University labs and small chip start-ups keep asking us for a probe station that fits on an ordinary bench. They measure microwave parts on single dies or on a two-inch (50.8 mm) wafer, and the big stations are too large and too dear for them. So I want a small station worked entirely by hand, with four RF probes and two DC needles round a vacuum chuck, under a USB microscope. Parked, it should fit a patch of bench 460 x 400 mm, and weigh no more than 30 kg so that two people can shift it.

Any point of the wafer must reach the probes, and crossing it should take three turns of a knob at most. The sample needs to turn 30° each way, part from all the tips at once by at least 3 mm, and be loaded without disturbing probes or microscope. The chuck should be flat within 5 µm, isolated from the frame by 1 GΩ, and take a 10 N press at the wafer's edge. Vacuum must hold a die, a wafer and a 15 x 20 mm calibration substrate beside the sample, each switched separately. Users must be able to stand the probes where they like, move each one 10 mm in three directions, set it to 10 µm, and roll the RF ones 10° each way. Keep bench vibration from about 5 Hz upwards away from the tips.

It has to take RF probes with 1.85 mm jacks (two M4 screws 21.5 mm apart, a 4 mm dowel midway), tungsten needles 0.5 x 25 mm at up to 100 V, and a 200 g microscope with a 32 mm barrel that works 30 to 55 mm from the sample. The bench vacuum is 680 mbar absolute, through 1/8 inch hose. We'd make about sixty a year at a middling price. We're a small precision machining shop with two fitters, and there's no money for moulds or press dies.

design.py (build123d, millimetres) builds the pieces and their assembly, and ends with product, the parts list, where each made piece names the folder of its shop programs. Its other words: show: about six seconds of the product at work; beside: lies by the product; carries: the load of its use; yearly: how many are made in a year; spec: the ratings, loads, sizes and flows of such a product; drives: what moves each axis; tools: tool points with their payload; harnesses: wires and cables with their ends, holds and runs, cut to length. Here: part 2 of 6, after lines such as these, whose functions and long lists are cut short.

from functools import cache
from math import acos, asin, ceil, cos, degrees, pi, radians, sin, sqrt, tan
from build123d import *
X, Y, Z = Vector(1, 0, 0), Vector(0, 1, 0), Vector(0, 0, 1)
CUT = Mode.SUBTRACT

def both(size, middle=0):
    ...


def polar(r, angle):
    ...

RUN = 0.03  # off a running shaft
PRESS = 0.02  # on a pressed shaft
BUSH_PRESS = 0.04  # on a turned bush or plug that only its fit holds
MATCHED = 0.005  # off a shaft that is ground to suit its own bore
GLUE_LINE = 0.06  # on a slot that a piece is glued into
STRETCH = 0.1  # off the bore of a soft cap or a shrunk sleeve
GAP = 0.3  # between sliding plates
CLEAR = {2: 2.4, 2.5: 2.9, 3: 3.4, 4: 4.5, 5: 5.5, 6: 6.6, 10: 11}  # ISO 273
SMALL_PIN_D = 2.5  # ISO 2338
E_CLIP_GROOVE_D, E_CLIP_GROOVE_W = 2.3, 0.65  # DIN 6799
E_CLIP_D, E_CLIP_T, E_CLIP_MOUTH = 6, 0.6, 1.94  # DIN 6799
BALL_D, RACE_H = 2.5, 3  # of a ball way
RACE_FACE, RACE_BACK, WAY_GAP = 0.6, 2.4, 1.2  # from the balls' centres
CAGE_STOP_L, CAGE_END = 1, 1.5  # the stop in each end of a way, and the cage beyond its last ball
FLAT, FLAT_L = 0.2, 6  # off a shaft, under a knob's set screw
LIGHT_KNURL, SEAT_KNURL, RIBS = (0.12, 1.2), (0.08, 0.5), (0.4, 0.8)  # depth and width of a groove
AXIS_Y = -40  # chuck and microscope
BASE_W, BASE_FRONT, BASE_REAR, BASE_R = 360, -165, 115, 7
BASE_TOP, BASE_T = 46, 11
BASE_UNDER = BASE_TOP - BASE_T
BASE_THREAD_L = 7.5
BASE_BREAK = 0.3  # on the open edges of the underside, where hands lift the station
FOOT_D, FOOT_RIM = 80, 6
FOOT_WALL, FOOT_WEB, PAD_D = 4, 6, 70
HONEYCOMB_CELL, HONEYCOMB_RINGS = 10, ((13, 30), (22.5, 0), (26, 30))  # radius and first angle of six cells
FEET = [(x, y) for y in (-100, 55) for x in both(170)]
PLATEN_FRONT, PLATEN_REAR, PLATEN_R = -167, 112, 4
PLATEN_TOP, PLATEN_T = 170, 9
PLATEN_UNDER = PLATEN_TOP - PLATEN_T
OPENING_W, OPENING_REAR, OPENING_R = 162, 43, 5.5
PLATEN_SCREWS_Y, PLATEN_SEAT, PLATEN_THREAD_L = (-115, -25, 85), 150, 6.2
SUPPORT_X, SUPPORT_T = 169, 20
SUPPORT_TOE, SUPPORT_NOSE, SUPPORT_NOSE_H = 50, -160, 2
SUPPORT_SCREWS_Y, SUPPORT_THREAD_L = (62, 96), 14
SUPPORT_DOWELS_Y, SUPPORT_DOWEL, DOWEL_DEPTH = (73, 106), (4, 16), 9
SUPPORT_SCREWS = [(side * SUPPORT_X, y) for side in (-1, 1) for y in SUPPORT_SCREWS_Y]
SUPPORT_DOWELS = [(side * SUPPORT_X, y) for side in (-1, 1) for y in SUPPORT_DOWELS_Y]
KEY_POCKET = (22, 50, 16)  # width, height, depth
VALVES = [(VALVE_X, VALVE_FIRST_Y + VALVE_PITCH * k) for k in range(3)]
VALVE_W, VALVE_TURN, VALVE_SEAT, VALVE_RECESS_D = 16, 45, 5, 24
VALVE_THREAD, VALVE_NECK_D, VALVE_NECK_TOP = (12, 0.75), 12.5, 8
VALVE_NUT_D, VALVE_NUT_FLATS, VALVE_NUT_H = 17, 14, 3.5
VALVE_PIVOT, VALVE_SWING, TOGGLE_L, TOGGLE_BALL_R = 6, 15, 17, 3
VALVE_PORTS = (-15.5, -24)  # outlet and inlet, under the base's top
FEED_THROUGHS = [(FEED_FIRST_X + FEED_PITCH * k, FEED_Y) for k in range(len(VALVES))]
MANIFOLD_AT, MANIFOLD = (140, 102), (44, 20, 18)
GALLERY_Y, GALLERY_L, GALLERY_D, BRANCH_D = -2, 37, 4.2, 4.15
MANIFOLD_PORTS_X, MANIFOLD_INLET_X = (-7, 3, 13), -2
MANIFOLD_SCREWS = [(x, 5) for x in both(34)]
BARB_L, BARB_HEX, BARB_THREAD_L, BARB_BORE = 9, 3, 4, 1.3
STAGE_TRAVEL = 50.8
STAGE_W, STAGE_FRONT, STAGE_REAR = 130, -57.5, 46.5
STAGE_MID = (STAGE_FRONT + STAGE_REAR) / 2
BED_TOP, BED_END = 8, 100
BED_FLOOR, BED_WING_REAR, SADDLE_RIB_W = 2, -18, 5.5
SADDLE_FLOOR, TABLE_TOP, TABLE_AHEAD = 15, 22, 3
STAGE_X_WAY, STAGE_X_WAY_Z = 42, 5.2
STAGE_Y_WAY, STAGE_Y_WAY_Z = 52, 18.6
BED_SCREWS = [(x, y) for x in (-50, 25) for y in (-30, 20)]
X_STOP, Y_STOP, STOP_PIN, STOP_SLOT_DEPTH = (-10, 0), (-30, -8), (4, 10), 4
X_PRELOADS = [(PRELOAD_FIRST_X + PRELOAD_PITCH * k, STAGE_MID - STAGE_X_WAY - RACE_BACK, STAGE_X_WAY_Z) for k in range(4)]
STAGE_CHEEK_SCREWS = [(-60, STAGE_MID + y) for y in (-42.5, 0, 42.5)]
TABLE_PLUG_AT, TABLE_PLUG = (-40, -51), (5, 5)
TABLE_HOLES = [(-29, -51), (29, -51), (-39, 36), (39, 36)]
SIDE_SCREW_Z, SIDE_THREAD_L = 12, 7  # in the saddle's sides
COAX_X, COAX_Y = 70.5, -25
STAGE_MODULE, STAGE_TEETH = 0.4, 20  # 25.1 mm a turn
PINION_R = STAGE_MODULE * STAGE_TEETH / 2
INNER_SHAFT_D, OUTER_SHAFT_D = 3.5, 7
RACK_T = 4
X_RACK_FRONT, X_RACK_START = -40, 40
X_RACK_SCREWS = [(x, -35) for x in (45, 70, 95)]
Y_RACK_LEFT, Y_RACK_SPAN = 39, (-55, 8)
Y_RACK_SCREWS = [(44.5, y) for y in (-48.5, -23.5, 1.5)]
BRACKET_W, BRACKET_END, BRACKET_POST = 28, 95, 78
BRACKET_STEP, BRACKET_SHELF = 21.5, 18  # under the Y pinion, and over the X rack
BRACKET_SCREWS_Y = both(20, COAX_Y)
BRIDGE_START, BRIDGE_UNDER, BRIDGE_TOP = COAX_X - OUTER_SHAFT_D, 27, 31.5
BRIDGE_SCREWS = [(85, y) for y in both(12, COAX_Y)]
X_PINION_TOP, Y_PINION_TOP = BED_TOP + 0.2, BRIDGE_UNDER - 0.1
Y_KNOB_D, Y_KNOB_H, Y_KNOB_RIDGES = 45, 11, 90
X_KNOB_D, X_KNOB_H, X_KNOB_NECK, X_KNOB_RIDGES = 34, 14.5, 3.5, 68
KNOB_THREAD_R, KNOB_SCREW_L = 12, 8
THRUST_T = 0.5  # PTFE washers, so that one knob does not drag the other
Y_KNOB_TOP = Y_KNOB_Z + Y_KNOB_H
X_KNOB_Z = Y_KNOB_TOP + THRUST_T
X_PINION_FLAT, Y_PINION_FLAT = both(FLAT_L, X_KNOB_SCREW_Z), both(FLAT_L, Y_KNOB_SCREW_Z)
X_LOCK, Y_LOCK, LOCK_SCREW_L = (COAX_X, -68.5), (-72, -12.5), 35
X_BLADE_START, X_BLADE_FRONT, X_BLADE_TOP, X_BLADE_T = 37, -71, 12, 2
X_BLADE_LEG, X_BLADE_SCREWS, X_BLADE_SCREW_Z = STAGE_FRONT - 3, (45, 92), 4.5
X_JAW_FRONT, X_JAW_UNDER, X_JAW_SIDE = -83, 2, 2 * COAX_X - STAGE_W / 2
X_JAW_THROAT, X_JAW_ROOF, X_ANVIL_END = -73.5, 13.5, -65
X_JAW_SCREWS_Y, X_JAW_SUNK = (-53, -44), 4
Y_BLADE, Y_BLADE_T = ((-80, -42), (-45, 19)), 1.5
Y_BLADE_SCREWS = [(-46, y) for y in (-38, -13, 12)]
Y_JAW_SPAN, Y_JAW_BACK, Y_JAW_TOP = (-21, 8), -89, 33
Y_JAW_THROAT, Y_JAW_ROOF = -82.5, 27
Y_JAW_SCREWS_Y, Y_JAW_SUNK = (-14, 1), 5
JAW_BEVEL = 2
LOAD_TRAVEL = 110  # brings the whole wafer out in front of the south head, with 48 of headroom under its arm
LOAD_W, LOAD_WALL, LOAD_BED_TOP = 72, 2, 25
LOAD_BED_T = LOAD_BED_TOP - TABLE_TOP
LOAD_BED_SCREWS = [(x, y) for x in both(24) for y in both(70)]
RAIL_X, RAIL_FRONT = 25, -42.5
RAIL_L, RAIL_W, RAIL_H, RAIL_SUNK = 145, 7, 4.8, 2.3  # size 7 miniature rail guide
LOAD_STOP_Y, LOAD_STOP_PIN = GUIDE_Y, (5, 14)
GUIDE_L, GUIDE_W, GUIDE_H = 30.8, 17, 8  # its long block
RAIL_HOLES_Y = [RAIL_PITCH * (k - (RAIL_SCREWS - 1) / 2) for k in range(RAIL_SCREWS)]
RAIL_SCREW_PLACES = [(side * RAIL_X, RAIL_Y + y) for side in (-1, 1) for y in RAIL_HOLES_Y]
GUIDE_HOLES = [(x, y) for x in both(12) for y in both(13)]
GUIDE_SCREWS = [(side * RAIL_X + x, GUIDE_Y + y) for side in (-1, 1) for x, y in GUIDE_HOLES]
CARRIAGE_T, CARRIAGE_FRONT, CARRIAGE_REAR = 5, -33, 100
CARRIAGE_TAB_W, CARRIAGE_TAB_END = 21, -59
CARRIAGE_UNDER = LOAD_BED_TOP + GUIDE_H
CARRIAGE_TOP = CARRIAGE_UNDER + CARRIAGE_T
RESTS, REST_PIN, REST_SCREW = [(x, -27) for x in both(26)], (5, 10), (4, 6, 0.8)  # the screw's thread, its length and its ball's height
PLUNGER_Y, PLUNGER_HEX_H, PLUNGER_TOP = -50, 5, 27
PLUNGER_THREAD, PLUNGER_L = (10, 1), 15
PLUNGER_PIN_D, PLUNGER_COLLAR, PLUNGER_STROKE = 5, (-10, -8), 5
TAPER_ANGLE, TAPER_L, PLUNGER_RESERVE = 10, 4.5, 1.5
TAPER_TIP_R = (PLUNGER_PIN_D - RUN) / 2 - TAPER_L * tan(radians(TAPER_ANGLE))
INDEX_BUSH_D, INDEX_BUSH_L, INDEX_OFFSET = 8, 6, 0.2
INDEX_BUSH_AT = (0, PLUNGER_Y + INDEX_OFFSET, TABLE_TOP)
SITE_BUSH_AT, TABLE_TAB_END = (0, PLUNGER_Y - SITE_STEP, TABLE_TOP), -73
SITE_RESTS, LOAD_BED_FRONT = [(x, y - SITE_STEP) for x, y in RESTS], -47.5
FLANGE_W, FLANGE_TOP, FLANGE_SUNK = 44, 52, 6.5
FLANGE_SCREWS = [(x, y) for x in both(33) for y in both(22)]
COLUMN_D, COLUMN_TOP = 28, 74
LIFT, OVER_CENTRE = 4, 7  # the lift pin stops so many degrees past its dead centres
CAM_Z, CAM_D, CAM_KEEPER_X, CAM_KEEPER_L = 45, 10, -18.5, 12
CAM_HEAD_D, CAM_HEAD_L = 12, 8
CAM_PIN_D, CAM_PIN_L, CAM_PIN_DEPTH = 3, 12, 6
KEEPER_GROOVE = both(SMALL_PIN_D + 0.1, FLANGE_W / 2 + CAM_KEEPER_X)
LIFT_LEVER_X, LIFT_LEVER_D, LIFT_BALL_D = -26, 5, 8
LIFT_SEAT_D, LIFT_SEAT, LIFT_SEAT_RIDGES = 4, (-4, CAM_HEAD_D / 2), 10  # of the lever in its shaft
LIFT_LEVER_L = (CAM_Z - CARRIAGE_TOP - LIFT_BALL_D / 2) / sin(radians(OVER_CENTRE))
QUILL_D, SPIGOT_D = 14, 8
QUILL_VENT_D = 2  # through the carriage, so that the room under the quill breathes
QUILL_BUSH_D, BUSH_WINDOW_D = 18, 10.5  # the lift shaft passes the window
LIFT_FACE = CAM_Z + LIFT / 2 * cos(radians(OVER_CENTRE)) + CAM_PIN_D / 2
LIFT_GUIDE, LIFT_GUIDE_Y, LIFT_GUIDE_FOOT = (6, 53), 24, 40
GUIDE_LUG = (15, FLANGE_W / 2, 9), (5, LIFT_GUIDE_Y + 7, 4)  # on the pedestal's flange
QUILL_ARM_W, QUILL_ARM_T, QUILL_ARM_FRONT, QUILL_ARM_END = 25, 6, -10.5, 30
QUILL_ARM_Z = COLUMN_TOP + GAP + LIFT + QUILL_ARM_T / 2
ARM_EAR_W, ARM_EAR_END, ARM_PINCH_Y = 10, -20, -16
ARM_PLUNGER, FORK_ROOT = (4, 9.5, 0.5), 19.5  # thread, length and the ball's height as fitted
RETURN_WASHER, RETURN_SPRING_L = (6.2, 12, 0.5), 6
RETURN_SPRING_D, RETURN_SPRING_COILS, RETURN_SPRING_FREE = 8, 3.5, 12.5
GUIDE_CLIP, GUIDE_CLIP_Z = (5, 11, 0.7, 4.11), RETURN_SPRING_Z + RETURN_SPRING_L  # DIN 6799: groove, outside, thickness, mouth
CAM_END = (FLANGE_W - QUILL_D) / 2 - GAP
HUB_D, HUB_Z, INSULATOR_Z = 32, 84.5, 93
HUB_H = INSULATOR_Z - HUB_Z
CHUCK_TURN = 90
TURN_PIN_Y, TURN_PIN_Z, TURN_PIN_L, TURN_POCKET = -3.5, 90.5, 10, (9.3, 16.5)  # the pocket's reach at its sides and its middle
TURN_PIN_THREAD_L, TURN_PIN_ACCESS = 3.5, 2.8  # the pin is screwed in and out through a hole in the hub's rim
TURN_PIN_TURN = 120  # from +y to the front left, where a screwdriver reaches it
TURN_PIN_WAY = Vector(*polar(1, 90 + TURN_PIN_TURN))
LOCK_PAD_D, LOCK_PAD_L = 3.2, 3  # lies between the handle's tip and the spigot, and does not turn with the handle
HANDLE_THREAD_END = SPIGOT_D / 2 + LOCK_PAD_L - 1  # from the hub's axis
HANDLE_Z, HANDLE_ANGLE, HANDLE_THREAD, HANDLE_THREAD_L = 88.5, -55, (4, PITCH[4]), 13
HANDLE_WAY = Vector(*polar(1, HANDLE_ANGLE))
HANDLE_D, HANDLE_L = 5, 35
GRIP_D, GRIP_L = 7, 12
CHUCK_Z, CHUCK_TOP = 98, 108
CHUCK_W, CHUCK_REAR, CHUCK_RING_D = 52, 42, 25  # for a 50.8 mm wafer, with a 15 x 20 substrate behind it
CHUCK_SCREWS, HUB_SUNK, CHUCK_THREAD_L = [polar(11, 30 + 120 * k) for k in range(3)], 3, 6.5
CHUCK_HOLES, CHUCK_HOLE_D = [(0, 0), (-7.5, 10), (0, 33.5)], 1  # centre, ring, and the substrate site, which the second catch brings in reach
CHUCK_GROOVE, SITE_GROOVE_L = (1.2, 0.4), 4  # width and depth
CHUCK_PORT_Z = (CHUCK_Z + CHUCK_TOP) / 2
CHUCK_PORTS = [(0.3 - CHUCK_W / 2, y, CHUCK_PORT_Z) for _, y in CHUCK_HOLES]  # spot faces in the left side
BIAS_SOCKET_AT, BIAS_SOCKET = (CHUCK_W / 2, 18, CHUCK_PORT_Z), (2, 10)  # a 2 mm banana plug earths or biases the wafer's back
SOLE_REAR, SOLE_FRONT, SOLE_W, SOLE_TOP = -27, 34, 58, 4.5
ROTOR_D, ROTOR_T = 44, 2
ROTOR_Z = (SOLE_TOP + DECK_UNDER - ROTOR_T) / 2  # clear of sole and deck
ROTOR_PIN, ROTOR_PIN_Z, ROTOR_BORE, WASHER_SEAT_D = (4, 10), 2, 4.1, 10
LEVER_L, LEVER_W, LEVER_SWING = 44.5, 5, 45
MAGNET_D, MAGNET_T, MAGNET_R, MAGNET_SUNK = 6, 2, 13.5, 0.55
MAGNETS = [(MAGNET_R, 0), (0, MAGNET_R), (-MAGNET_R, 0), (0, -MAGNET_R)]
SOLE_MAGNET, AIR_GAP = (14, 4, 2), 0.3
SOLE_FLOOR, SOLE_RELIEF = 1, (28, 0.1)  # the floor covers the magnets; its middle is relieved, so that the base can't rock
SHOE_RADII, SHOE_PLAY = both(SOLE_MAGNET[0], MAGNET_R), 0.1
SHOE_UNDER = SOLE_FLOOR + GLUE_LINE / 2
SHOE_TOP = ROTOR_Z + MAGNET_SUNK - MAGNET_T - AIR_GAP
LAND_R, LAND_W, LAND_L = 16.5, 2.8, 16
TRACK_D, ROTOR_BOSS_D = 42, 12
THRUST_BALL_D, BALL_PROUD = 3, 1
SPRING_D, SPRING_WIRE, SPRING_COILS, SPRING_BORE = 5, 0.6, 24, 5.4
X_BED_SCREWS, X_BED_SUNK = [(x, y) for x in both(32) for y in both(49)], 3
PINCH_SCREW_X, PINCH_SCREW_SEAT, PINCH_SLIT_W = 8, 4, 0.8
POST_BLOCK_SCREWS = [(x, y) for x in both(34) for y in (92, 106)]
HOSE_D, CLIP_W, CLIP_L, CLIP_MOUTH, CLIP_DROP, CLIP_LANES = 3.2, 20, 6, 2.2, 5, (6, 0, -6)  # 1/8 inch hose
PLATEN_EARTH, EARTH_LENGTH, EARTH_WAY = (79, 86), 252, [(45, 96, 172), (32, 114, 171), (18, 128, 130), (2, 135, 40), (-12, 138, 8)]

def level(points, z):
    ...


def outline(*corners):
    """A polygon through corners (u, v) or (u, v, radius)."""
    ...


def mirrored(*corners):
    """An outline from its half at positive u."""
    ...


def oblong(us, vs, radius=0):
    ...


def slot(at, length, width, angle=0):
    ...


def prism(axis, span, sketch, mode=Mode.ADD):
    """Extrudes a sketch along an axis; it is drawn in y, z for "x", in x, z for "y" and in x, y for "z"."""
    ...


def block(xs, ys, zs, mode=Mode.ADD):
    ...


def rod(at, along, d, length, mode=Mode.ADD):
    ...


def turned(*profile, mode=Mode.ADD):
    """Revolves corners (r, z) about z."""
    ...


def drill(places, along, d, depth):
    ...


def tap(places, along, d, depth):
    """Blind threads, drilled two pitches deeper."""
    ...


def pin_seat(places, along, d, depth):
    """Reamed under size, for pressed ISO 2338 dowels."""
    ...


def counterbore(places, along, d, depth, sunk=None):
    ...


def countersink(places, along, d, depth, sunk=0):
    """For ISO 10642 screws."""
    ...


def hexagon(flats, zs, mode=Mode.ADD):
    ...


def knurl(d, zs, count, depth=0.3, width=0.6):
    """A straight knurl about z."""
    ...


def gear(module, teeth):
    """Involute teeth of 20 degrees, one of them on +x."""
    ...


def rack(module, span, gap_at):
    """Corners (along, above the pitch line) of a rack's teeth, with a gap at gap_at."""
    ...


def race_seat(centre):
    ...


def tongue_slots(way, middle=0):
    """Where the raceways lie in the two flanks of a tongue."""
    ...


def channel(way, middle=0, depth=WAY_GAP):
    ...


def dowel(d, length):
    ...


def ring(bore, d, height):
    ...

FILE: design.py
@cache
def e_clip(groove_d, d, thickness, mouth):
    """Open toward +x."""
    with BuildPart() as clip:
        rod((0, 0, 0), Z, d, thickness)
        drill([(0, 0, 0)], Z, groove_d, thickness)
        block((0, d), both(mouth), (0, thickness), CUT)
    return clip.part


def make_screw_clip():
    return e_clip(E_CLIP_GROOVE_D, E_CLIP_D, E_CLIP_T, E_CLIP_MOUTH)


@cache
def thumb_screw(d, length, neck_d, neck_h, head_d, head_h, ribs=(), dish=0):
    """Its tip is the origin."""
    neck, top = length - head_h - neck_h, length
    with BuildPart() as screw:
        turned(
            (0, 0), (0.38 * d, 0), (d / 2, 0.12 * d), (d / 2, neck), (neck_d / 2, neck), (neck_d / 2, top - head_h), (head_d / 2, top - head_h, 0.5),
            (head_d / 2, top, 0.8), (0, top)
        )
        if ribs:
            knurl(head_d, (top - head_h, top), *ribs)
        if dish:
            turned((0, top - dish), (0.24 * head_d, top - dish), (0.36 * head_d, top), (0, top), mode=CUT)
    return screw.part


@cache
def make_thrust_ball():
    with BuildPart() as ball:
        Sphere(THRUST_BALL_D / 2)
    return ball.part


@cache
def make_magnet():
    with BuildPart() as magnet:
        rod((0, 0, 0), Z, MAGNET_D, MAGNET_T)
        chamfer(magnet.edges().filter_by(GeomType.CIRCLE), 0.15)
    return magnet.part


@cache
def raceway(length, balls=0, ball_pitch=5):
    """Half of a ball way along x: the outer raceway, or the inner one with the caged balls between its two end stops."""
    side, row = -1 if balls else 1, (balls - 1) * ball_pitch
    with BuildPart() as race:
        block(both(length), (side * RACE_FACE, side * RACE_BACK), both(RACE_H))
        rod((-length / 2, 0, 0), X, BALL_D + 0.02, length, CUT)
        if balls:
            block(both(row + 2 * CAGE_END), (-RACE_FACE, RACE_FACE / 2), both(RACE_H))
            rod((-(row + BALL_D) / 2, 0, 0), X, BALL_D, row + BALL_D)
            for stop in both(length - CAGE_STOP_L):
                block(both(CAGE_STOP_L, stop), (-RACE_BACK, RACE_FACE / 2), both(RACE_H))
    return race.part


@cache
def type_plate(length, width):
    with BuildPart() as plate:
        prism("z", (0, 0.3), oblong(both(length), both(width), 2))
    return plate.part


# ================================================================ Frame
def make_base():
    with BuildPart() as base:
        prism("z", (BASE_UNDER, BASE_TOP), oblong(both(BASE_W), (BASE_FRONT, BASE_REAR), BASE_R))
        chamfer(base.edges().group_by(Axis.Z)[-1], 0.5)
        counterbore(level(SUPPORT_SCREWS, BASE_UNDER), Z, 6, BASE_T)
        pin_seat(level(SUPPORT_DOWELS, BASE_UNDER), Z, SUPPORT_DOWEL[0], BASE_T)
        drill(level(VALVES, BASE_UNDER), Z, VALVE_NECK_D, BASE_T)
        drill(level(VALVES, BASE_UNDER), Z, VALVE_RECESS_D, BASE_T - VALVE_SEAT)
        chamfer(base.edges().group_by(Axis.Z)[0], BASE_BREAK)
        tap(level(FEET, BASE_UNDER), Z, 5, BASE_THREAD_L)
        tap([(x, AXIS_Y + y, BASE_TOP) for x, y in BED_SCREWS], -Z, 4, BASE_THREAD_L)
        drill([(x, AXIS_Y + y, BASE_TOP) for x, y in X_RACK_SCREWS], -Z, 3.3, 1)  # room for the rack screws' tips
        drill(level(FEED_THROUGHS, BASE_UNDER), Z, 5, BASE_T)  # M5 from both sides
        tap([(MANIFOLD_AT[0] + x, MANIFOLD_AT[1] + y, BASE_UNDER) for x, y in MANIFOLD_SCREWS], Z, 4, BASE_THREAD_L)
    return base.part


def make_foot_cup():
    r, web = FOOT_D / 2, BASE_UNDER - FOOT_WEB
    with BuildPart() as cup:
        turned((0, web), (r - FOOT_WALL, web, 0.8), (r - FOOT_WALL, FOOT_RIM), (r, FOOT_RIM, 1), (r, BASE_UNDER), (0, BASE_UNDER))
        drill([(0, 0, web)], Z, CLEAR[5], FOOT_WEB)
    return cup.part


def make_isolator():
    with BuildPart() as pad:
        with BuildSketch():
            Circle(PAD_D / 2)
            with Locations((0, 0), *[polar(r, 60 * k + a) for k in range(6) for r, a in HONEYCOMB_RINGS]):
                RegularPolygon(HONEYCOMB_CELL / 2, 6, major_radius=False, mode=CUT)
        extrude(amount=BASE_UNDER - FOOT_WEB)
    return pad.part


@cache
def make_right_support():
    (*sloped, rear), (width, height, depth) = PLATEN_SCREWS_Y, KEY_POCKET
    with BuildPart() as support:
        prism(
            "x", both(SUPPORT_T),
            outline(
                (SUPPORT_TOE, BASE_TOP), (PLATEN_REAR, BASE_TOP), (PLATEN_REAR, PLATEN_UNDER), (SUPPORT_NOSE, PLATEN_UNDER),
                (SUPPORT_NOSE, PLATEN_UNDER - SUPPORT_NOSE_H)
            )
        )
        tap([(0, y, BASE_TOP) for y in SUPPORT_SCREWS_Y], Z, 6, SUPPORT_THREAD_L)
        drill([(0, y, BASE_TOP) for y in SUPPORT_DOWELS_Y], Z, SUPPORT_DOWEL[0] + RUN, DOWEL_DEPTH)
        counterbore([(0, y, BASE_TOP) for y in sloped], Z, 5, PLATEN_UNDER - BASE_TOP, PLATEN_SEAT - BASE_TOP)
        prism("x", (-SUPPORT_T / 2, depth - SUPPORT_T / 2), oblong(both(width, rear), (PLATEN_SEAT - height, PLATEN_SEAT), 5.5), CUT)  # room for screw and key
        drill([(0, rear, PLATEN_UNDER)], -Z, CLEAR[5], PLATEN_UNDER - PLATEN_SEAT)
    return support.part


def make_left_support():
    right = make_right_support()
    with BuildPart() as support:
        add(right)
        mirror(about=Plane.YZ, mode=Mode.REPLACE)
    return support.part


def make_platen():
    with BuildPart() as platen:
        prism(
            "z", (PLATEN_UNDER, PLATEN_TOP),
            mirrored(
                (OPENING_W / 2, OPENING_REAR, OPENING_R), (OPENING_W / 2, PLATEN_FRONT, PLATEN_R), (BASE_W / 2, PLATEN_FRONT, PLATEN_R),
                (BASE_W / 2, PLATEN_REAR, PLATEN_R)
            )
        )
        chamfer(platen.edges().group_by(Axis.Z)[-1], 0.8)
        tap([(side * SUPPORT_X, y, PLATEN_UNDER) for side in (-1, 1) for y in PLATEN_SCREWS_Y], Z, 5, PLATEN_THREAD_L)
        drill(level(POST_BLOCK_SCREWS, PLATEN_UNDER), Z, CLEAR[5], PLATEN_T)
        drill([(*PLATEN_EARTH, PLATEN_UNDER)], Z, 4, PLATEN_T)
    return platen.part


# ================================================================ Vacuum
VALVE_OUT = Vector(*polar(1, 90 + VALVE_TURN))


def make_valve():
    r, top = VALVE_THREAD[0] / 2, VALVE_NECK_TOP
    with BuildPart() as valve:
        prism("z", (VALVE_PORTS[1] - 4, -VALVE_SEAT), outline(*[(*polar(VALVE_W / sqrt(2), VALVE_TURN + 45 + 90 * k), 2) for k in range(4)]))
        turned((0, -VALVE_SEAT), (r, -VALVE_SEAT), (r, top), (r - 1, top + 1), (3.2, top + 1), (2, VALVE_PIVOT), (0, VALVE_PIVOT))
        with Locations((0, 0, VALVE_PIVOT)):
            Sphere(TOGGLE_BALL_R + 0.05, mode=CUT)
        drill([VALVE_OUT * VALVE_W / 2 + Z * z for z in VALVE_PORTS], -VALVE_OUT, 5, 5)
    return valve.part


def make_valve_toggle():
    with BuildPart() as toggle:
        Sphere(TOGGLE_BALL_R)
        turned((0, 0), (1.4, 0), (2.4, TOGGLE_L, 2), (0, TOGGLE_L))
    return toggle.part


def make_valve_nut():
    with BuildPart() as nut:
        rod((0, 0, 0), Z, VALVE_NUT_D, 1)
        hexagon(VALVE_NUT_FLATS, (1, VALVE_NUT_H))
        drill([(0, 0, 0)], Z, VALVE_THREAD[0], VALVE_NUT_H)
    return nut.part


@cache
def barb(d):
    with BuildPart() as fitting:
        turned((0, -BARB_THREAD_L), (d / 2, -BARB_THREAD_L), (d / 2, BARB_HEX), (1.1, BARB_HEX), (1.1, 6), (1.35, 6), (0.9, BARB_L), (0, BARB_L))
        hexagon(d + 2, (0, BARB_HEX))
        drill([(0, 0, -BARB_THREAD_L)], Z, BARB_BORE, BARB_L + BARB_THREAD_L)
    return fitting.part


def make_hose_clip():
    under = -CLIP_DROP - HOSE_D / 2 - 0.5
    with BuildPart() as clip:
        prism("z", (-1.2, 0), oblong(both(CLIP_W), both(CLIP_W), 1.5))
        block(both(CLIP_L), both(CLIP_W), (under, 0))
        drill([(-CLIP_L / 2, y, -CLIP_DROP) for y in CLIP_LANES], X, HOSE_D, CLIP_L)
        for y in CLIP_LANES:
            block(both(CLIP_L), both(CLIP_MOUTH, y), (under, -CLIP_DROP), CUT)
    return clip.part


def make_manifold():
    length, width, height = MANIFOLD
    with BuildPart() as manifold:
        block(both(length), both(width), (-height, 0))
        drill([(length / 2, GALLERY_Y, -height / 2)], -X, GALLERY_D, GALLERY_L)
        drill([(length / 2, GALLERY_Y, -height / 2)], -X, 5, 6)
        outlets, inlet = [(x, -width / 2, -height / 2) for x in MANIFOLD_PORTS_X], (MANIFOLD_INLET_X, width / 2, -height / 2)
        for ports, along, reach in (outlets, Y, width / 2 + GALLERY_Y), ([inlet], -Y, width / 2 - GALLERY_Y):
            drill(ports, along, 5, 5)
            drill(ports, along, BRANCH_D, reach)
        counterbore(level(MANIFOLD_SCREWS, -height), Z, 4, height)
    return manifold.part


# ================================================================ Stage
def stop_slot(at, top, angle):
    prism("z", (top - STOP_SLOT_DEPTH, top), slot(at, STAGE_TRAVEL + STOP_PIN[0], STOP_PIN[0] + 0.5, angle), CUT)


def make_stage_bed():
    ways, land = channel(STAGE_X_WAY, STAGE_MID), (X_RACK_FRONT, 2 * STAGE_MID - X_RACK_FRONT)
    wing_rear, whole = BED_WING_REAR, (-STAGE_W / 2, BED_END)
    with BuildPart() as bed:
        prism(
            "z", (0, BED_TOP),
            outline(
                (-STAGE_W / 2, STAGE_FRONT), (BED_END, STAGE_FRONT), (BED_END, wing_rear), (STAGE_W / 2, wing_rear, 5.5), (STAGE_W / 2, STAGE_REAR),
                (-STAGE_W / 2, STAGE_REAR)
            )
        )
        for wall, edge, back in zip(ways, land, channel(STAGE_X_WAY, STAGE_MID, RACE_BACK)):
            block(whole, (wall, edge), (BED_FLOOR, BED_TOP), CUT)
            block(whole, (wall, back), race_seat(STAGE_X_WAY_Z), CUT)
        prism("z", (BED_TOP - RACK_T, BED_TOP), oblong((X_RACK_START - 4, BED_END + 5), (X_RACK_FRONT - 5, wing_rear + 6), 3.5), CUT)  # rack and pinion
        stop_slot(X_STOP, BED_TOP, 0)
        counterbore(level(BED_SCREWS, BED_TOP), -Z, 4, BED_TOP)
        drill(level(X_RACK_SCREWS, 0), Z, 3, BED_TOP)
        tap([(x, STAGE_FRONT, X_BLADE_SCREW_Z) for x in X_BLADE_SCREWS], Y, 3, 5.8)
        drill(X_PRELOADS, -Y, 3, 10)
    return bed.part


def make_stage_saddle():
    depth = (STAGE_FRONT, STAGE_REAR)
    with BuildPart() as saddle:
        block(both(STAGE_W), depth, (BED_TOP + GAP, TABLE_TOP - GAP))
        for side, race in zip((-1, 1), tongue_slots(STAGE_X_WAY, STAGE_MID)):
            flank = STAGE_MID + side * (STAGE_X_WAY - WAY_GAP)
            block(both(STAGE_W), (flank, flank - side * SADDLE_RIB_W), (BED_FLOOR + GAP, BED_TOP + GAP))
            block(both(STAGE_W), race, race_seat(STAGE_X_WAY_Z), CUT)
        block((-STAGE_W / 2, STAGE_Y_WAY + WAY_GAP), depth, (SADDLE_FLOOR, TABLE_TOP), CUT)
        block((STAGE_Y_WAY, STAGE_Y_WAY + RACE_BACK), depth, race_seat(STAGE_Y_WAY_Z), CUT)
        stop_slot(Y_STOP, SADDLE_FLOOR, 90)
        pin_seat([(*X_STOP, BED_TOP)], Z, STOP_PIN[0], SADDLE_FLOOR)
        drill(level(STAGE_CHEEK_SCREWS, SADDLE_FLOOR), -Z, 3, SADDLE_FLOOR)
        tap([(STAGE_W / 2, y, SIDE_SCREW_Z) for y in BRACKET_SCREWS_Y + X_JAW_SCREWS_Y], -X, 3, SIDE_THREAD_L)
        tap([(-STAGE_W / 2, y, SIDE_SCREW_Z) for y in Y_JAW_SCREWS_Y], X, 3, SIDE_THREAD_L)
    return saddle.part


def make_stage_cheek():
    depth = (STAGE_FRONT, STAGE_REAR)
    with BuildPart() as cheek:
        block((-STAGE_W / 2, -STAGE_Y_WAY - WAY_GAP), depth, (SADDLE_FLOOR, TABLE_TOP - GAP))
        block((-STAGE_Y_WAY - RACE_BACK, -STAGE_Y_WAY), depth, race_seat(STAGE_Y_WAY_Z), CUT)
        counterbore(level(STAGE_CHEEK_SCREWS, TABLE_TOP - GAP), -Z, 3, TABLE_TOP)
    return cheek.part


def make_stage_table():
    depth = (STAGE_FRONT - TABLE_AHEAD, STAGE_REAR - TABLE_AHEAD)
    with BuildPart() as table:
        prism("z", (SADDLE_FLOOR + GAP, TABLE_TOP), mirrored(
            (CARRIAGE_TAB_W / 2, TABLE_TAB_END, 6), (CARRIAGE_TAB_W / 2, depth[0], 3.5), *[(STAGE_Y_WAY - WAY_GAP, y) for y in depth]))
        for race in tongue_slots(STAGE_Y_WAY):
            block(race, depth, race_seat(STAGE_Y_WAY_Z), CUT)
        drill(level(Y_RACK_SCREWS + Y_BLADE_SCREWS + LOAD_BED_SCREWS, TABLE_TOP), -Z, 3, TABLE_TOP)
        drill(level(TABLE_HOLES, TABLE_TOP), -Z, CLEAR[4], TABLE_TOP)
        pin_seat([(*Y_STOP, TABLE_TOP)], -Z, STOP_PIN[0], TABLE_TOP)
        pin_seat([INDEX_BUSH_AT, SITE_BUSH_AT], -Z, INDEX_BUSH_D, TABLE_TOP)
        drill([(*TABLE_PLUG_AT, TABLE_TOP)], -Z, TABLE_PLUG[0], TABLE_TOP)
    return table.part


def make_x_rack():
    teeth = [(x, COAX_Y - PINION_R + h) for x, h in rack(STAGE_MODULE, (X_RACK_START, BED_END), COAX_X)]
    with BuildPart() as bar:
        prism("z", (BED_TOP - RACK_T, BED_TOP), outline(*teeth, (BED_END, X_RACK_FRONT, 2), (X_RACK_START, X_RACK_FRONT, 2)))
        countersink(level(X_RACK_SCREWS, BED_TOP), -Z, 3, RACK_T)
    return bar.part


def make_y_rack():
    teeth = [(COAX_X - PINION_R + h, y) for y, h in rack(STAGE_MODULE, Y_RACK_SPAN, COAX_Y)]
    with BuildPart() as plate:
        prism("z", (TABLE_TOP, TABLE_TOP + RACK_T), outline(*teeth, (Y_RACK_LEFT, Y_RACK_SPAN[1], 2), (Y_RACK_LEFT, Y_RACK_SPAN[0], 2)))
        countersink(level(Y_RACK_SCREWS, TABLE_TOP + RACK_T), -Z, 3, RACK_T)
    return plate.part


def make_x_pinion():
    with BuildPart() as pinion:
        prism("z", (BED_TOP - RACK_T + GAP, X_PINION_TOP), gear(STAGE_MODULE, STAGE_TEETH))
        rod((0, 0, BED_TOP), Z, INNER_SHAFT_D - RUN, X_KNOB_Z + X_KNOB_H - 2 - BED_TOP)
        chamfer(pinion.edges().group_by(Axis.Z)[-1], 0.4)
        block(both(INNER_SHAFT_D), (INNER_SHAFT_D / 2 - FLAT, INNER_SHAFT_D), X_PINION_FLAT, CUT)
    return pinion.part


def make_y_pinion():
    under = BRACKET_STEP
    with BuildPart() as pinion:
        prism("z", (under, Y_PINION_TOP), gear(STAGE_MODULE, STAGE_TEETH))
        rod((0, 0, under), Z, OUTER_SHAFT_D - RUN, Y_KNOB_TOP - under)
        chamfer(pinion.edges().group_by(Axis.Z)[-1], 0.4)
        drill([(0, 0, under)], Z, INNER_SHAFT_D, X_KNOB_Z)
        block(both(OUTER_SHAFT_D), (OUTER_SHAFT_D / 2 - FLAT, OUTER_SHAFT_D), Y_PINION_FLAT, CUT)
    return pinion.part


def make_knob_bracket():
    under, step, post = BED_TOP + GAP, BRACKET_STEP, BRACKET_POST
    with BuildPart() as bracket:
        prism("y", both(BRACKET_W, COAX_Y), outline(
            (STAGE_W / 2, under), (X_JAW_SIDE, under), (X_JAW_SIDE, BRACKET_SHELF), (BRACKET_END, BRACKET_SHELF),
            (BRACKET_END, BRIDGE_UNDER), (post, BRIDGE_UNDER), (post, step), (STAGE_W / 2, step)))
        drill([(COAX_X, COAX_Y, under)], Z, OUTER_SHAFT_D, step)
        counterbore([(X_JAW_SIDE, y, SIDE_SCREW_Z) for y in BRACKET_SCREWS_Y], -X, 3, X_JAW_SIDE - STAGE_W / 2, X_JAW_SUNK)
        drill(level(BRIDGE_SCREWS, BRIDGE_UNDER), -Z, 3, BRIDGE_UNDER - BRACKET_SHELF)
    return bracket.part


def make_pinion_bush():
    with BuildPart() as bush:
        rod((0, 0, 0), Z, OUTER_SHAFT_D + BUSH_PRESS, BRACKET_STEP - BED_TOP - GAP)
        chamfer(bush.edges().filter_by(GeomType.CIRCLE), 0.3)
        drill([(0, 0, 0)], Z, INNER_SHAFT_D, TABLE_TOP)
    return bush.part


def make_knob_bridge():
    with BuildPart() as bridge:
        prism("z", (BRIDGE_UNDER, BRIDGE_TOP), oblong((BRIDGE_START, BRACKET_END), both(BRACKET_W, COAX_Y), 1))
        drill([(COAX_X, COAX_Y, BRIDGE_TOP)], -Z, OUTER_SHAFT_D, BRIDGE_TOP - BRIDGE_UNDER)
        countersink(level(BRIDGE_SCREWS, BRIDGE_TOP), -Z, 3, BRIDGE_TOP - BRIDGE_UNDER)
    return bridge.part


def make_stage_y_knob():
    r = Y_KNOB_D / 2
    with BuildPart() as knob:
        turned((OUTER_SHAFT_D / 2, 0), (r - 0.8, 0), (r, 0.8), (r, Y_KNOB_H - 0.8), (r - 0.8, Y_KNOB_H), (OUTER_SHAFT_D / 2, Y_KNOB_H))
        knurl(Y_KNOB_D, (0, Y_KNOB_H), Y_KNOB_RIDGES, *LIGHT_KNURL)
        drill([(0, 0, Y_KNOB_H / 2)], Y, 3, KNOB_THREAD_R)
        drill([(0, KNOB_THREAD_R, Y_KNOB_H / 2)], Y, CLEAR[3], r)
    return knob.part


def make_stage_x_knob():
    r, neck = X_KNOB_D / 2, X_KNOB_NECK
    with BuildPart() as knob:
        turned((INNER_SHAFT_D / 2, 0), (r - 1.5, 0), (r - 1.5, neck), (r, neck + 0.8), (r, X_KNOB_H - 0.8), (r - 0.8, X_KNOB_H), (INNER_SHAFT_D / 2, X_KNOB_H))
        knurl(X_KNOB_D, (neck, X_KNOB_H), X_KNOB_RIDGES, *LIGHT_KNURL)
        drill([(0, 0, X_KNOB_H / 2)], Y, 3, KNOB_THREAD_R)
        drill([(0, KNOB_THREAD_R, X_KNOB_H / 2)], Y, CLEAR[3], r)
    return knob.part


def make_x_lock_blade():
    leg, under = X_BLADE_LEG, X_BLADE_TOP - X_BLADE_T
    with BuildPart() as blade:
        prism(
            "x", (X_BLADE_START, BED_END),
            outline(
                (STAGE_FRONT, 0.5), (STAGE_FRONT, BED_TOP), (STAGE_FRONT - 0.5, BED_TOP), (STAGE_FRONT - 0.5, X_BLADE_TOP), (X_BLADE_FRONT, X_BLADE_TOP),
                (X_BLADE_FRONT, under), (leg, under), (leg, 0.5)
            )
        )
        fillet(blade.edges().filter_by(Axis.Z).group_by(Axis.Y)[0], 2)
        drill([(x, leg, X_BLADE_SCREW_Z) for x in X_BLADE_SCREWS], Y, CLEAR[3], 3)
    return blade.part


def make_x_lock_jaw():
    front, rear, top = X_JAW_FRONT, COAX_Y - BRACKET_W / 2 - 0.5, BRACKET_STEP
    anvil = X_BLADE_TOP - X_BLADE_T - 0.05
    with BuildPart() as jaw:
        prism("x", (STAGE_W / 2, X_JAW_SIDE), outline(
            (front, X_JAW_UNDER), (X_ANVIL_END, X_JAW_UNDER), (X_ANVIL_END, anvil),
            (X_JAW_THROAT, anvil, 1.5), (X_JAW_THROAT, X_JAW_ROOF, 1.5), (STAGE_FRONT, X_JAW_ROOF, 1.5),
            (STAGE_FRONT, BED_TOP + GAP), (rear, BED_TOP + GAP), (rear, top), (front + JAW_BEVEL, top), (front, top - JAW_BEVEL)))
        drill([(*X_LOCK, top)], -Z, 4, top - X_BLADE_TOP)
        counterbore([(X_JAW_SIDE, y, SIDE_SCREW_Z) for y in X_JAW_SCREWS_Y], -X, 3, X_JAW_SIDE - STAGE_W / 2, X_JAW_SUNK)
    return jaw.part

def make_y_lock_blade():
    with BuildPart() as blade:
        prism("z", (TABLE_TOP, TABLE_TOP + Y_BLADE_T), oblong(*Y_BLADE, 1))
        drill(level(Y_BLADE_SCREWS, TABLE_TOP), Z, CLEAR[3], Y_BLADE_T)
    return blade.part


def make_y_lock_jaw():
    back, throat, top, side, anvil = Y_JAW_BACK, Y_JAW_THROAT, Y_JAW_TOP, -STAGE_W / 2, TABLE_TOP - 0.05
    with BuildPart() as jaw:
        prism(
            "y", Y_JAW_SPAN,
            outline(
                (back, BED_TOP + GAP), (side, BED_TOP + GAP), (side, anvil), (throat, anvil), (throat, Y_JAW_ROOF), (side, Y_JAW_ROOF), (side, top), (back, top)
            )
        )
        chamfer(jaw.edges().filter_by(Axis.X).group_by(Axis.Z)[-1], JAW_BEVEL)
        drill([(*Y_LOCK, top)], -Z, 4, top - Y_JAW_ROOF)
        counterbore([(back, y, SIDE_SCREW_Z) for y in Y_JAW_SCREWS_Y], X, 3, side - back, Y_JAW_SUNK)
    return jaw.part


# ================================================================ Loading slide, lift and chuck
def make_loading_bed():
    depth = (LOAD_BED_FRONT, RAIL_FRONT + RAIL_L + 0.5)
    with BuildPart() as bed:
        block(both(LOAD_W), depth, (TABLE_TOP, CARRIAGE_UNDER - 1))
        block(both(LOAD_W - 2 * LOAD_WALL), depth, (LOAD_BED_TOP, CARRIAGE_UNDER), CUT)
        prism("z", (TABLE_TOP, LOAD_BED_TOP), slot((0, LOAD_STOP_Y - LOAD_TRAVEL / 2), LOAD_TRAVEL + LOAD_STOP_PIN[0], LOAD_STOP_PIN[0] + 0.5, 90), CUT)
        drill(level(RAIL_SCREW_PLACES, TABLE_TOP), Z, 2, LOAD_BED_T)
        drill([(0, PLUNGER_Y, TABLE_TOP)], Z, 14, LOAD_BED_T)  # room for the plunger at home
        pin_seat(level(RESTS + SITE_RESTS, TABLE_TOP), Z, REST_PIN[0], LOAD_BED_T)  # the pins stand on the stage's table
        countersink(level(LOAD_BED_SCREWS, LOAD_BED_TOP), -Z, 3, LOAD_BED_T)
    return bed.part


def rail_section(play):
    w, h = RAIL_W / 2 + play, RAIL_H + play
    return mirrored((w, 0), (w, 2.6), (w - 0.7, 3.3), (w, 4), (w, h))


def make_rail():
    with BuildPart() as rail:
        prism("y", both(RAIL_L), rail_section(0))
        counterbore([(0, y, RAIL_H) for y in RAIL_HOLES_Y], -Z, 2, RAIL_H, RAIL_SUNK)
    return rail.part


def make_rail_block():
    with BuildPart() as guide:
        block(both(GUIDE_W), both(GUIDE_L), (1.5, GUIDE_H))
        prism("y", both(RAIL_L), rail_section(0.02), CUT)
        drill(level(GUIDE_HOLES, GUIDE_H), -Z, 2, 3)
    return guide.part


def make_carriage():
    tab, half = CARRIAGE_TAB_W / 2, LOAD_W / 2 - 1
    with BuildPart() as carriage:
        prism(
            "z", (CARRIAGE_UNDER, CARRIAGE_TOP), mirrored((tab, CARRIAGE_TAB_END, 8), (tab, CARRIAGE_FRONT, 3.5), (half, CARRIAGE_FRONT), (half, CARRIAGE_REAR))
        )
        counterbore(level(GUIDE_SCREWS, CARRIAGE_TOP), -Z, 2, CARRIAGE_T)
        drill(level(FLANGE_SCREWS + RESTS, CARRIAGE_TOP), -Z, 4, CARRIAGE_T)
        pin_seat([(0, LOAD_STOP_Y, CARRIAGE_TOP)], -Z, LOAD_STOP_PIN[0], CARRIAGE_T)
        drill([(0, PLUNGER_Y, CARRIAGE_TOP)], -Z, PLUNGER_THREAD[0], CARRIAGE_T)  # M10 x 1
        drill([(0, 0, CARRIAGE_TOP)], -Z, QUILL_VENT_D, CARRIAGE_T)
    return carriage.part


def make_plunger_body():
    low, high = PLUNGER_COLLAR
    with BuildPart() as body:
        rod((0, 0, -PLUNGER_L), Z, PLUNGER_THREAD[0], PLUNGER_L)
        hexagon(12, (0, PLUNGER_HEX_H))
        drill([(0, 0, -PLUNGER_L)], Z, PLUNGER_PIN_D, PLUNGER_L + PLUNGER_HEX_H)
        drill([(0, 0, low - PLUNGER_RESERVE)], Z, 7, high - low + PLUNGER_RESERVE + PLUNGER_STROKE)
    return body.part


def make_plunger_pin():
    r, (low, high), tip, top = (PLUNGER_PIN_D - RUN) / 2, PLUNGER_COLLAR, -PLUNGER_L - PLUNGER_STROKE, PLUNGER_TOP
    knob = PLUNGER_HEX_H + PLUNGER_RESERVE
    with BuildPart() as pin:
        turned(
            (0, tip), (TAPER_TIP_R, tip, 0.4), (r, tip + TAPER_L), (r, low), (3.4, low), (3.4, high), (r, high), (r, knob), (9, knob, 1), (10, top, 3),
            (0, top)
        )
    return pin.part


def make_index_bush():
    """From its mouth."""
    r, slope, entered = INDEX_BUSH_D / 2, tan(radians(TAPER_ANGLE)), TABLE_TOP - CARRIAGE_TOP + PLUNGER_L + PLUNGER_STROKE
    mouth, floor = TAPER_TIP_R + entered * slope + INDEX_OFFSET, -INDEX_BUSH_L
    with BuildPart() as bush:
        turned((mouth, 0), (r, 0), (r, floor + 0.8), (r - 0.2, floor), (mouth + floor * slope, floor))
    return bush.part


def make_pedestal():
    half = FLANGE_W / 2
    with BuildPart() as pedestal:
        prism("z", (CARRIAGE_TOP, FLANGE_TOP), mirrored((half, -half, 1), (half, half, 1), *GUIDE_LUG))
        rod((0, 0, FLANGE_TOP), Z, COLUMN_D, COLUMN_TOP - FLANGE_TOP)
        drill([(0, 0, COLUMN_TOP)], -Z, QUILL_BUSH_D, COLUMN_TOP)
        drill([(0, 0, CAM_Z)], -X, CAM_D, FLANGE_W)
        pin_seat([(CAM_KEEPER_X, CAM_D / 2, CARRIAGE_TOP)], Z, SMALL_PIN_D, FLANGE_TOP - CARRIAGE_TOP)
        pin_seat([(0, LIFT_GUIDE_Y, CARRIAGE_TOP)], Z, LIFT_GUIDE[0], FLANGE_TOP - CARRIAGE_TOP)
        counterbore(level(FLANGE_SCREWS, FLANGE_TOP), -Z, 4, FLANGE_TOP, FLANGE_SUNK)
    return pedestal.part


def make_quill_bush():
    with BuildPart() as bush:
        rod((0, 0, COLUMN_TOP), -Z, QUILL_BUSH_D - GLUE_LINE, COLUMN_TOP - CARRIAGE_TOP)
        drill([(0, 0, COLUMN_TOP)], -Z, QUILL_D, COLUMN_TOP)
        chamfer(bush.edges().filter_by(GeomType.CIRCLE), 0.4)
        drill([(0, 0, CAM_Z)], -X, BUSH_WINDOW_D, COLUMN_D)
    return bush.part


def make_quill():
    r, spigot = (QUILL_D - MATCHED) / 2, (SPIGOT_D - MATCHED) / 2
    foot, top = LIFT_FACE, INSULATOR_Z - 0.2  # it stands on the lift pin
    with BuildPart() as quill:
        turned((0, foot), (r - 0.3, foot), (r, foot + 0.3), (r, HUB_Z), (spigot, HUB_Z), (spigot, top - 0.3), (spigot - 0.3, top), (0, top))
        drill([(0, -spigot, TURN_PIN_Z)], Y, SMALL_PIN_D, SPIGOT_D)  # M2.5
        drill([(0, TURN_PIN_Y + TURN_PIN_THREAD_L, TURN_PIN_Z)], Y, SMALL_PIN_D + RUN, SPIGOT_D)  # bears the pin's shank
    return quill.part


def make_quill_arm():
    half, ear, zs = QUILL_ARM_W / 2, ARM_EAR_W / 2, both(QUILL_ARM_T, QUILL_ARM_Z)
    fork = (-LIFT_GUIDE[0] / 2, LIFT_GUIDE[0] / 2 + ARM_PLUNGER[2])
    with BuildPart() as arm:
        prism("z", zs, mirrored((ear, ARM_EAR_END, 1), (ear, QUILL_ARM_FRONT, 2.2), (half, QUILL_ARM_FRONT, 5), (half, QUILL_ARM_END, 2)))
        drill([(0, 0, zs[0])], Z, QUILL_D, QUILL_ARM_T)
        prism("z", zs, oblong(fork, (FORK_ROOT, QUILL_ARM_END + 5), 2.2), CUT)
        block(both(PINCH_SLIT_W), (ARM_EAR_END, 0), zs, CUT)
        drill([(0, ARM_PINCH_Y, QUILL_ARM_Z)], X, CLEAR[3], ear)
        drill([(0, ARM_PINCH_Y, QUILL_ARM_Z)], -X, 3, ear)
        drill([(0, LIFT_GUIDE_Y, QUILL_ARM_Z)], X, ARM_PLUNGER[0], half)
    return arm.part


def make_lift_guide_pin():
    plain, groove = dowel(*LIFT_GUIDE), GUIDE_CLIP_Z - LIFT_GUIDE_FOOT
    with BuildPart() as pin:
        add(plain)
        revolve(Plane.XZ * oblong((GUIDE_CLIP[0] / 2, LIFT_GUIDE[0]), (groove - 0.05, groove + GUIDE_CLIP[2])), Axis.Z, mode=CUT)
    return pin.part


def make_return_spring():
    return ring(RETURN_SPRING_D - 2 * SPRING_WIRE, RETURN_SPRING_D, RETURN_SPRING_L)


def make_hub_pin():
    """From its threaded tip."""
    with BuildPart() as pin:
        rod((0, 0, 0), Z, SMALL_PIN_D, TURN_PIN_L)
        chamfer(pin.edges().filter_by(GeomType.CIRCLE), 0.2)
        block(both(SMALL_PIN_D), both(0.4), (TURN_PIN_L - 0.8, TURN_PIN_L), CUT)
    return pin.part


def make_lift_shaft():
    """Along z from the pedestal's face inward; the lever points to +x and the pin stands at +y."""
    r, head, (outer, inner) = (CAM_D - RUN) / 2, CAM_HEAD_D / 2, KEEPER_GROOVE
    neck = r - SMALL_PIN_D / 2 - 0.1
    with BuildPart() as shaft:
        turned((0, -CAM_HEAD_L), (head - 0.5, -CAM_HEAD_L), (head, 0.5 - CAM_HEAD_L), (head, -0.1), (r, -0.1),
               (r, outer), (neck, outer), (neck, inner), (r, inner), (r, CAM_END - 0.4), (r - 0.4, CAM_END), (0, CAM_END))
        pin_seat([(0, LIFT / 2, CAM_END)], -Z, CAM_PIN_D, CAM_PIN_DEPTH)
        drill([(-head, 0, FLANGE_W / 2 + LIFT_LEVER_X)], X, LIFT_SEAT_D, CAM_HEAD_D)
    return shaft.part


def make_lift_lever():
    r, seat_r, (tip, shoulder) = LIFT_LEVER_D / 2, (LIFT_SEAT_D + PRESS) / 2, LIFT_SEAT
    with BuildPart() as lever:
        turned((0, tip), (seat_r - 0.2, tip), (seat_r, tip + 0.5), (seat_r, shoulder), (r, shoulder), (r, LIFT_LEVER_L), (0, LIFT_LEVER_L))
        knurl(2 * seat_r, (tip, shoulder - 0.5), LIFT_SEAT_RIDGES, *SEAT_KNURL)
        with Locations((0, 0, LIFT_LEVER_L)):
            Sphere(LIFT_BALL_D / 2)
    return lever.part


def make_chuck_hub():
    apex, (side, middle) = -SMALL_PIN_D / 2 / sin(radians(CHUCK_TURN / 2)), TURN_POCKET
    reach = [(u, apex + v, 1.1) for u, v in (polar(side, 90 - CHUCK_TURN / 2), polar(middle, 90), polar(side, 90 + CHUCK_TURN / 2))]
    fan = Rotation(0, 0, TURN_PIN_TURN) * outline((0, apex), *reach)
    with BuildPart() as hub:
        rod((0, 0, HUB_Z), Z, HUB_D, HUB_H)
        chamfer(hub.edges().filter_by(GeomType.CIRCLE), 0.4)
        drill([(0, 0, HUB_Z)], Z, SPIGOT_D, HUB_H)
        prism("z", (TURN_PIN_Z - TURN_PIN_ACCESS / 2 - 0.05, INSULATOR_Z), fan, CUT)  # the cross pin swings here
        drill([(0, 0, TURN_PIN_Z)], TURN_PIN_WAY, TURN_PIN_ACCESS, HUB_D)
        counterbore(level(CHUCK_SCREWS, HUB_Z), Z, 3, HUB_H, HUB_SUNK)
        drill([Z * HANDLE_Z], HANDLE_WAY, HANDLE_THREAD[0] - HANDLE_THREAD[1], HUB_D)
        drill([HANDLE_WAY * HANDLE_THREAD_END + Z * HANDLE_Z], HANDLE_WAY, HANDLE_THREAD[0], HUB_D)
    return hub.part


def make_lock_pad():
    with BuildPart() as pad:
        rod((0, 0, 0), Z, LOCK_PAD_D, LOCK_PAD_L)
    return pad.part


def make_chuck_handle():
    r, screw, shoulder = HANDLE_D / 2, HANDLE_THREAD[0] / 2, HANDLE_THREAD_L + 1.5
    with BuildPart() as handle:
        turned((0, 0), (screw - 0.5, 0), (screw, 0.5), (screw, shoulder), (r, shoulder), (r, HANDLE_L - 0.5), (r - 0.5, HANDLE_L), (0, HANDLE_L))
    return handle.part


def make_handle_grip():
    """From the handle's end."""
    r, bore = GRIP_D / 2, (HANDLE_D - STRETCH) / 2
    with BuildPart() as grip:
        turned((bore, -GRIP_L), (r, -GRIP_L, 0.5), (r, r - bore, 2), (0, r - bore), (0, 0), (bore, 0))
    return grip.part


def make_insulator():
    with BuildPart() as disc:
        rod((0, 0, INSULATOR_Z), Z, HUB_D, CHUCK_Z - INSULATOR_Z)
        drill(level(CHUCK_SCREWS, INSULATOR_Z), Z, CLEAR[3], CHUCK_Z - INSULATOR_Z)
    return disc.part


def make_chuck():
    (site_x, site_y), (width, depth) = CHUCK_HOLES[2], CHUCK_GROOVE
    with BuildPart() as chuck:
        rod((0, 0, CHUCK_Z), Z, CHUCK_W, CHUCK_TOP - CHUCK_Z)
        prism("z", (CHUCK_Z, CHUCK_TOP), mirrored((CHUCK_W / 2, 0), (CHUCK_W / 2, CHUCK_REAR, 1)))
        with BuildSketch(Plane.XY.offset(CHUCK_TOP)):
            Circle((CHUCK_RING_D + width) / 2)
            Circle((CHUCK_RING_D - width) / 2, mode=CUT)
            with Locations((site_x, site_y)):
                SlotOverall(SITE_GROOVE_L, width)
        extrude(amount=-depth, mode=CUT)
        drill(level(CHUCK_HOLES, CHUCK_TOP), -Z, CHUCK_HOLE_D, CHUCK_TOP - CHUCK_PORT_Z)
        drill(CHUCK_PORTS, -X, 6, 1)
        tap(CHUCK_PORTS, X, 3, 5)
        for port, (x, _) in zip(CHUCK_PORTS, CHUCK_HOLES):
            drill([port], X, 2.5, x - port[0] + 0.8)
        tap(level(CHUCK_SCREWS, CHUCK_Z), Z, 3, CHUCK_THREAD_L)
        drill([BIAS_SOCKET_AT], -X, *BIAS_SOCKET)
    return chuck.part


# ================================================================ Positioner
def sole_outline():
    return outline((SOLE_REAR, -SOLE_W / 2, 4), (SOLE_FRONT, -SOLE_W / 2, 1), (SOLE_FRONT, SOLE_W / 2, 1), (SOLE_REAR, SOLE_W / 2, 4))


QUARTERS = [Rotation(0, 0, 90 * k) for k in range(4)]


def land_outline(play=0):
    return slot(polar(LAND_R, 45), LAND_L + 2 * play, LAND_W + 2 * play, -45)


def make_sole():
    """Shoes and block magnets are bonded in while it stands on a ground steel plate, which draws the lands flush with its underside."""
    with BuildPart() as sole:
        prism("z", (0, SOLE_TOP), sole_outline())
        drill([(0, 0, SOLE_FLOOR)], Z, TRACK_D, SOLE_TOP)  # for the shoes, with the rotor's magnets over them
        rod((0, 0, 0), Z, ROTOR_BOSS_D, ROTOR_Z - THRUST_T)
        for quarter in QUARTERS:
            prism("z", (0, SOLE_FLOOR), quarter * land_outline(SHOE_PLAY), CUT)
        drill([(0, 0, 0)], Z, *SOLE_RELIEF)
        drill([(0, 0, 0)], Z, ROTOR_BORE, SOLE_TOP)
        drill(level(X_BED_SCREWS, 0), Z, 3, SOLE_TOP)
    return sole.part


def make_pole_shoe():
    beside_magnets = ((SOLE_MAGNET[1] + GLUE_LINE) / 2, TRACK_D)
    quadrant = oblong(beside_magnets, beside_magnets)
    with BuildPart() as shoe:
        with BuildSketch(Plane.XY.offset(SHOE_UNDER)):
            Circle(SHOE_RADII[1])
            Circle(SHOE_RADII[0], mode=CUT)
            add(quadrant, mode=Mode.INTERSECT)
        extrude(amount=SHOE_TOP - SHOE_UNDER)
        prism("z", (0, SHOE_UNDER), land_outline())  # the narrow land crowds the flux into the platen
    return shoe.part


def make_sole_magnet():
    length, width, height = SOLE_MAGNET
    with BuildPart() as magnet:
        block(both(length), both(width), (0, height))
    return magnet.part


def make_magnet_rotor():
    with BuildPart() as rotor:
        with BuildSketch() as plan:
            Circle(ROTOR_D / 2)
            with Locations((-LEVER_L / 2, 0)):
                SlotCenterToCenter(LEVER_L, LEVER_W)
        extrude(plan.sketch, amount=ROTOR_T)
        drill([(0, 0, 0)], Z, ROTOR_BORE, ROTOR_T)
        pin_seat([(-LEVER_L, 0, 0)], Z, SMALL_PIN_D, ROTOR_T)
        drill(level(MAGNETS, 0), Z, MAGNET_D + 0.1, MAGNET_SUNK)
    return rotor.part
